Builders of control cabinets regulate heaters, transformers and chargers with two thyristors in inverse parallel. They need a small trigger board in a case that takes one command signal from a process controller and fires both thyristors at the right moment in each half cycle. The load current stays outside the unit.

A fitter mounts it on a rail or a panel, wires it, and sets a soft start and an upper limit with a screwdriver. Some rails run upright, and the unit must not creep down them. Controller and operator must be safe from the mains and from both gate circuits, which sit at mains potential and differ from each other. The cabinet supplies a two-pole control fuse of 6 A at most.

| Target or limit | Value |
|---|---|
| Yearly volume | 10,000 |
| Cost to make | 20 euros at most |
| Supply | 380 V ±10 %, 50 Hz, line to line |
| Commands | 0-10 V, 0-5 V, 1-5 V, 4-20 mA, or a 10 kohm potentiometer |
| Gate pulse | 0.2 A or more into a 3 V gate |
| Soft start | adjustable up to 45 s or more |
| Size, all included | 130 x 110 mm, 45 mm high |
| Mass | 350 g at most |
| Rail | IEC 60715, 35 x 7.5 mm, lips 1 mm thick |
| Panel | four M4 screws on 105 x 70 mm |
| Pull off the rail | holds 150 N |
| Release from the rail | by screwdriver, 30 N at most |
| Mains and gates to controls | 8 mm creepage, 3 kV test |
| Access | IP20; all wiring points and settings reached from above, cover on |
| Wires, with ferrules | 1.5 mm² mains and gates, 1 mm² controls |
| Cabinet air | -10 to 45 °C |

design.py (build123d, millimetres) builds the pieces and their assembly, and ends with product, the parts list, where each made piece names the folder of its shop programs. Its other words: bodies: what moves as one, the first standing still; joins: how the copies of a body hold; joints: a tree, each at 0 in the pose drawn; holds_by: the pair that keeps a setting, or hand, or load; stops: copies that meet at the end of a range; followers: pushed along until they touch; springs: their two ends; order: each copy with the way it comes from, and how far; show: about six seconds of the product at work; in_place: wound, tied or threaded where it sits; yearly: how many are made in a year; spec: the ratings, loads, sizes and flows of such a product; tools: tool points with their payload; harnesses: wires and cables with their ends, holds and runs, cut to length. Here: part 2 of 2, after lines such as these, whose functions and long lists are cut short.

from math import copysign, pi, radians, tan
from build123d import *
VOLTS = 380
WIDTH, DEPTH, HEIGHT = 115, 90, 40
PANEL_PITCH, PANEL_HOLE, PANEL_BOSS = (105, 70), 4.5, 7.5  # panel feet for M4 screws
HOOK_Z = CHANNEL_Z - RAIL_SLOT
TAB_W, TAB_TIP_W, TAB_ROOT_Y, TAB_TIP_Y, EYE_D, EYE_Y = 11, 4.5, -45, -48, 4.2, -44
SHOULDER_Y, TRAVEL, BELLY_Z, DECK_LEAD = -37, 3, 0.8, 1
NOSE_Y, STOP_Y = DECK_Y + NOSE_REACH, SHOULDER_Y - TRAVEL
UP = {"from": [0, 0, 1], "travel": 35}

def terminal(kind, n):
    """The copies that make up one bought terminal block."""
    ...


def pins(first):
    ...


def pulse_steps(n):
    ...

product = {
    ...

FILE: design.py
    # Bobbin and pulse headers are moulded round their pins, not pushed on; the transformers are wired and potted pins up
    "order": [
        {"group": "supply", "steps": [
            {"put": [*pins(1), "Tie pin-1"]}, {"put": ["Bobbin-1"], **UP},
            {"put": ["Primary winding-1", "Secondary winding-1"], "in_place": "wound"},
            {"put": ["Primary tape-1"], "in_place": "wound"}, {"put": ["Core-1"], "in_place": "laced"},
            {"put": ["Thermal fuse-1"], "from": [0, 0, -1], "travel": 12},
            {"put": ["Transformer cup-1"], **UP}, {"put": ["Transformer potting-1"], "in_place": "poured"}]},
        *pulse_steps(1), *pulse_steps(2),
        {"group": "board", "steps": [
            {"put": ["Circuit board-1"]},
            *[{"put": terminal(kind, n), **UP} for kind in ("Control", "Mains") for n in (1, 2)],
            *[{"put": [f"Trimmer-{k}", f"Trimmer knob-{k}"], **UP} for k in (1, 2)],
            *[{"put": [group], **UP} for group in ("@supply", "@pulse 1", "@pulse 2")]]},
        {"group": "slider", "steps": [{"put": ["Latch-1"]}, {"put": ["Latch spring-1", "Latch spring-2"], **UP}]},
        {"put": ["Base-1"]},
        {"put": ["@slider"], "path": [[0, 31.5, 0], [0, 0, -10]]},
        {"put": ["@board"], **UP},
        {"put": [f"Board screw-{k}" for k in range(1, 5)], **UP},
        {"put": ["Cover-1"], **UP},
        {"put": [f"Cover screw-{k}" for k in range(1, 5)], **UP},
    ],
    "show": [{"move": {"release": TRAVEL}, "seconds": 0.7}, {"move": {"release": 0}, "seconds": 0.3},
             {"move": {f"Control clamp {k}": -1200 for k in (1, 2, 3)}, "seconds": 1.2}, {"light": True, "seconds": 0.8},
             {"move": {"soft start": 200}, "seconds": 1.5}, {"move": {"limit": -160}, "seconds": 1.5}],
    # Mains comes by the fitter's wires to terminals 7 and 8; ka holds behind the cabinet's control fuse
    "spec": {"size": [WIDTH, DEPTH / 2 - TAB_TIP_Y, HEIGHT], "volts": VOLTS, "hz": 50, "amps": 0.005, "watts": 1.5, "watts_lost": 1.3, "ka": 1.5,
             "ip": 20, "grams": 285, "mates": [["Base-1", "DIN foot"], ["Base-1", "holes {}x{}".format(*PANEL_PITCH)]],
             "loads": [{"joint": "release", "newtons": 100},  # a screwdriver against the stop
                       {"on": "Latch-1", "newtons": 75, "way": [0, 0, -1], "at": [0, NOSE_Y - 0.7, HOOK_Z]}],  # half of a 150 N pull off the rail
             "swap": {"pull": [0, 0, 1], "grip": "Cover-1", "release": "release", "live": False, "tools": True}},
}
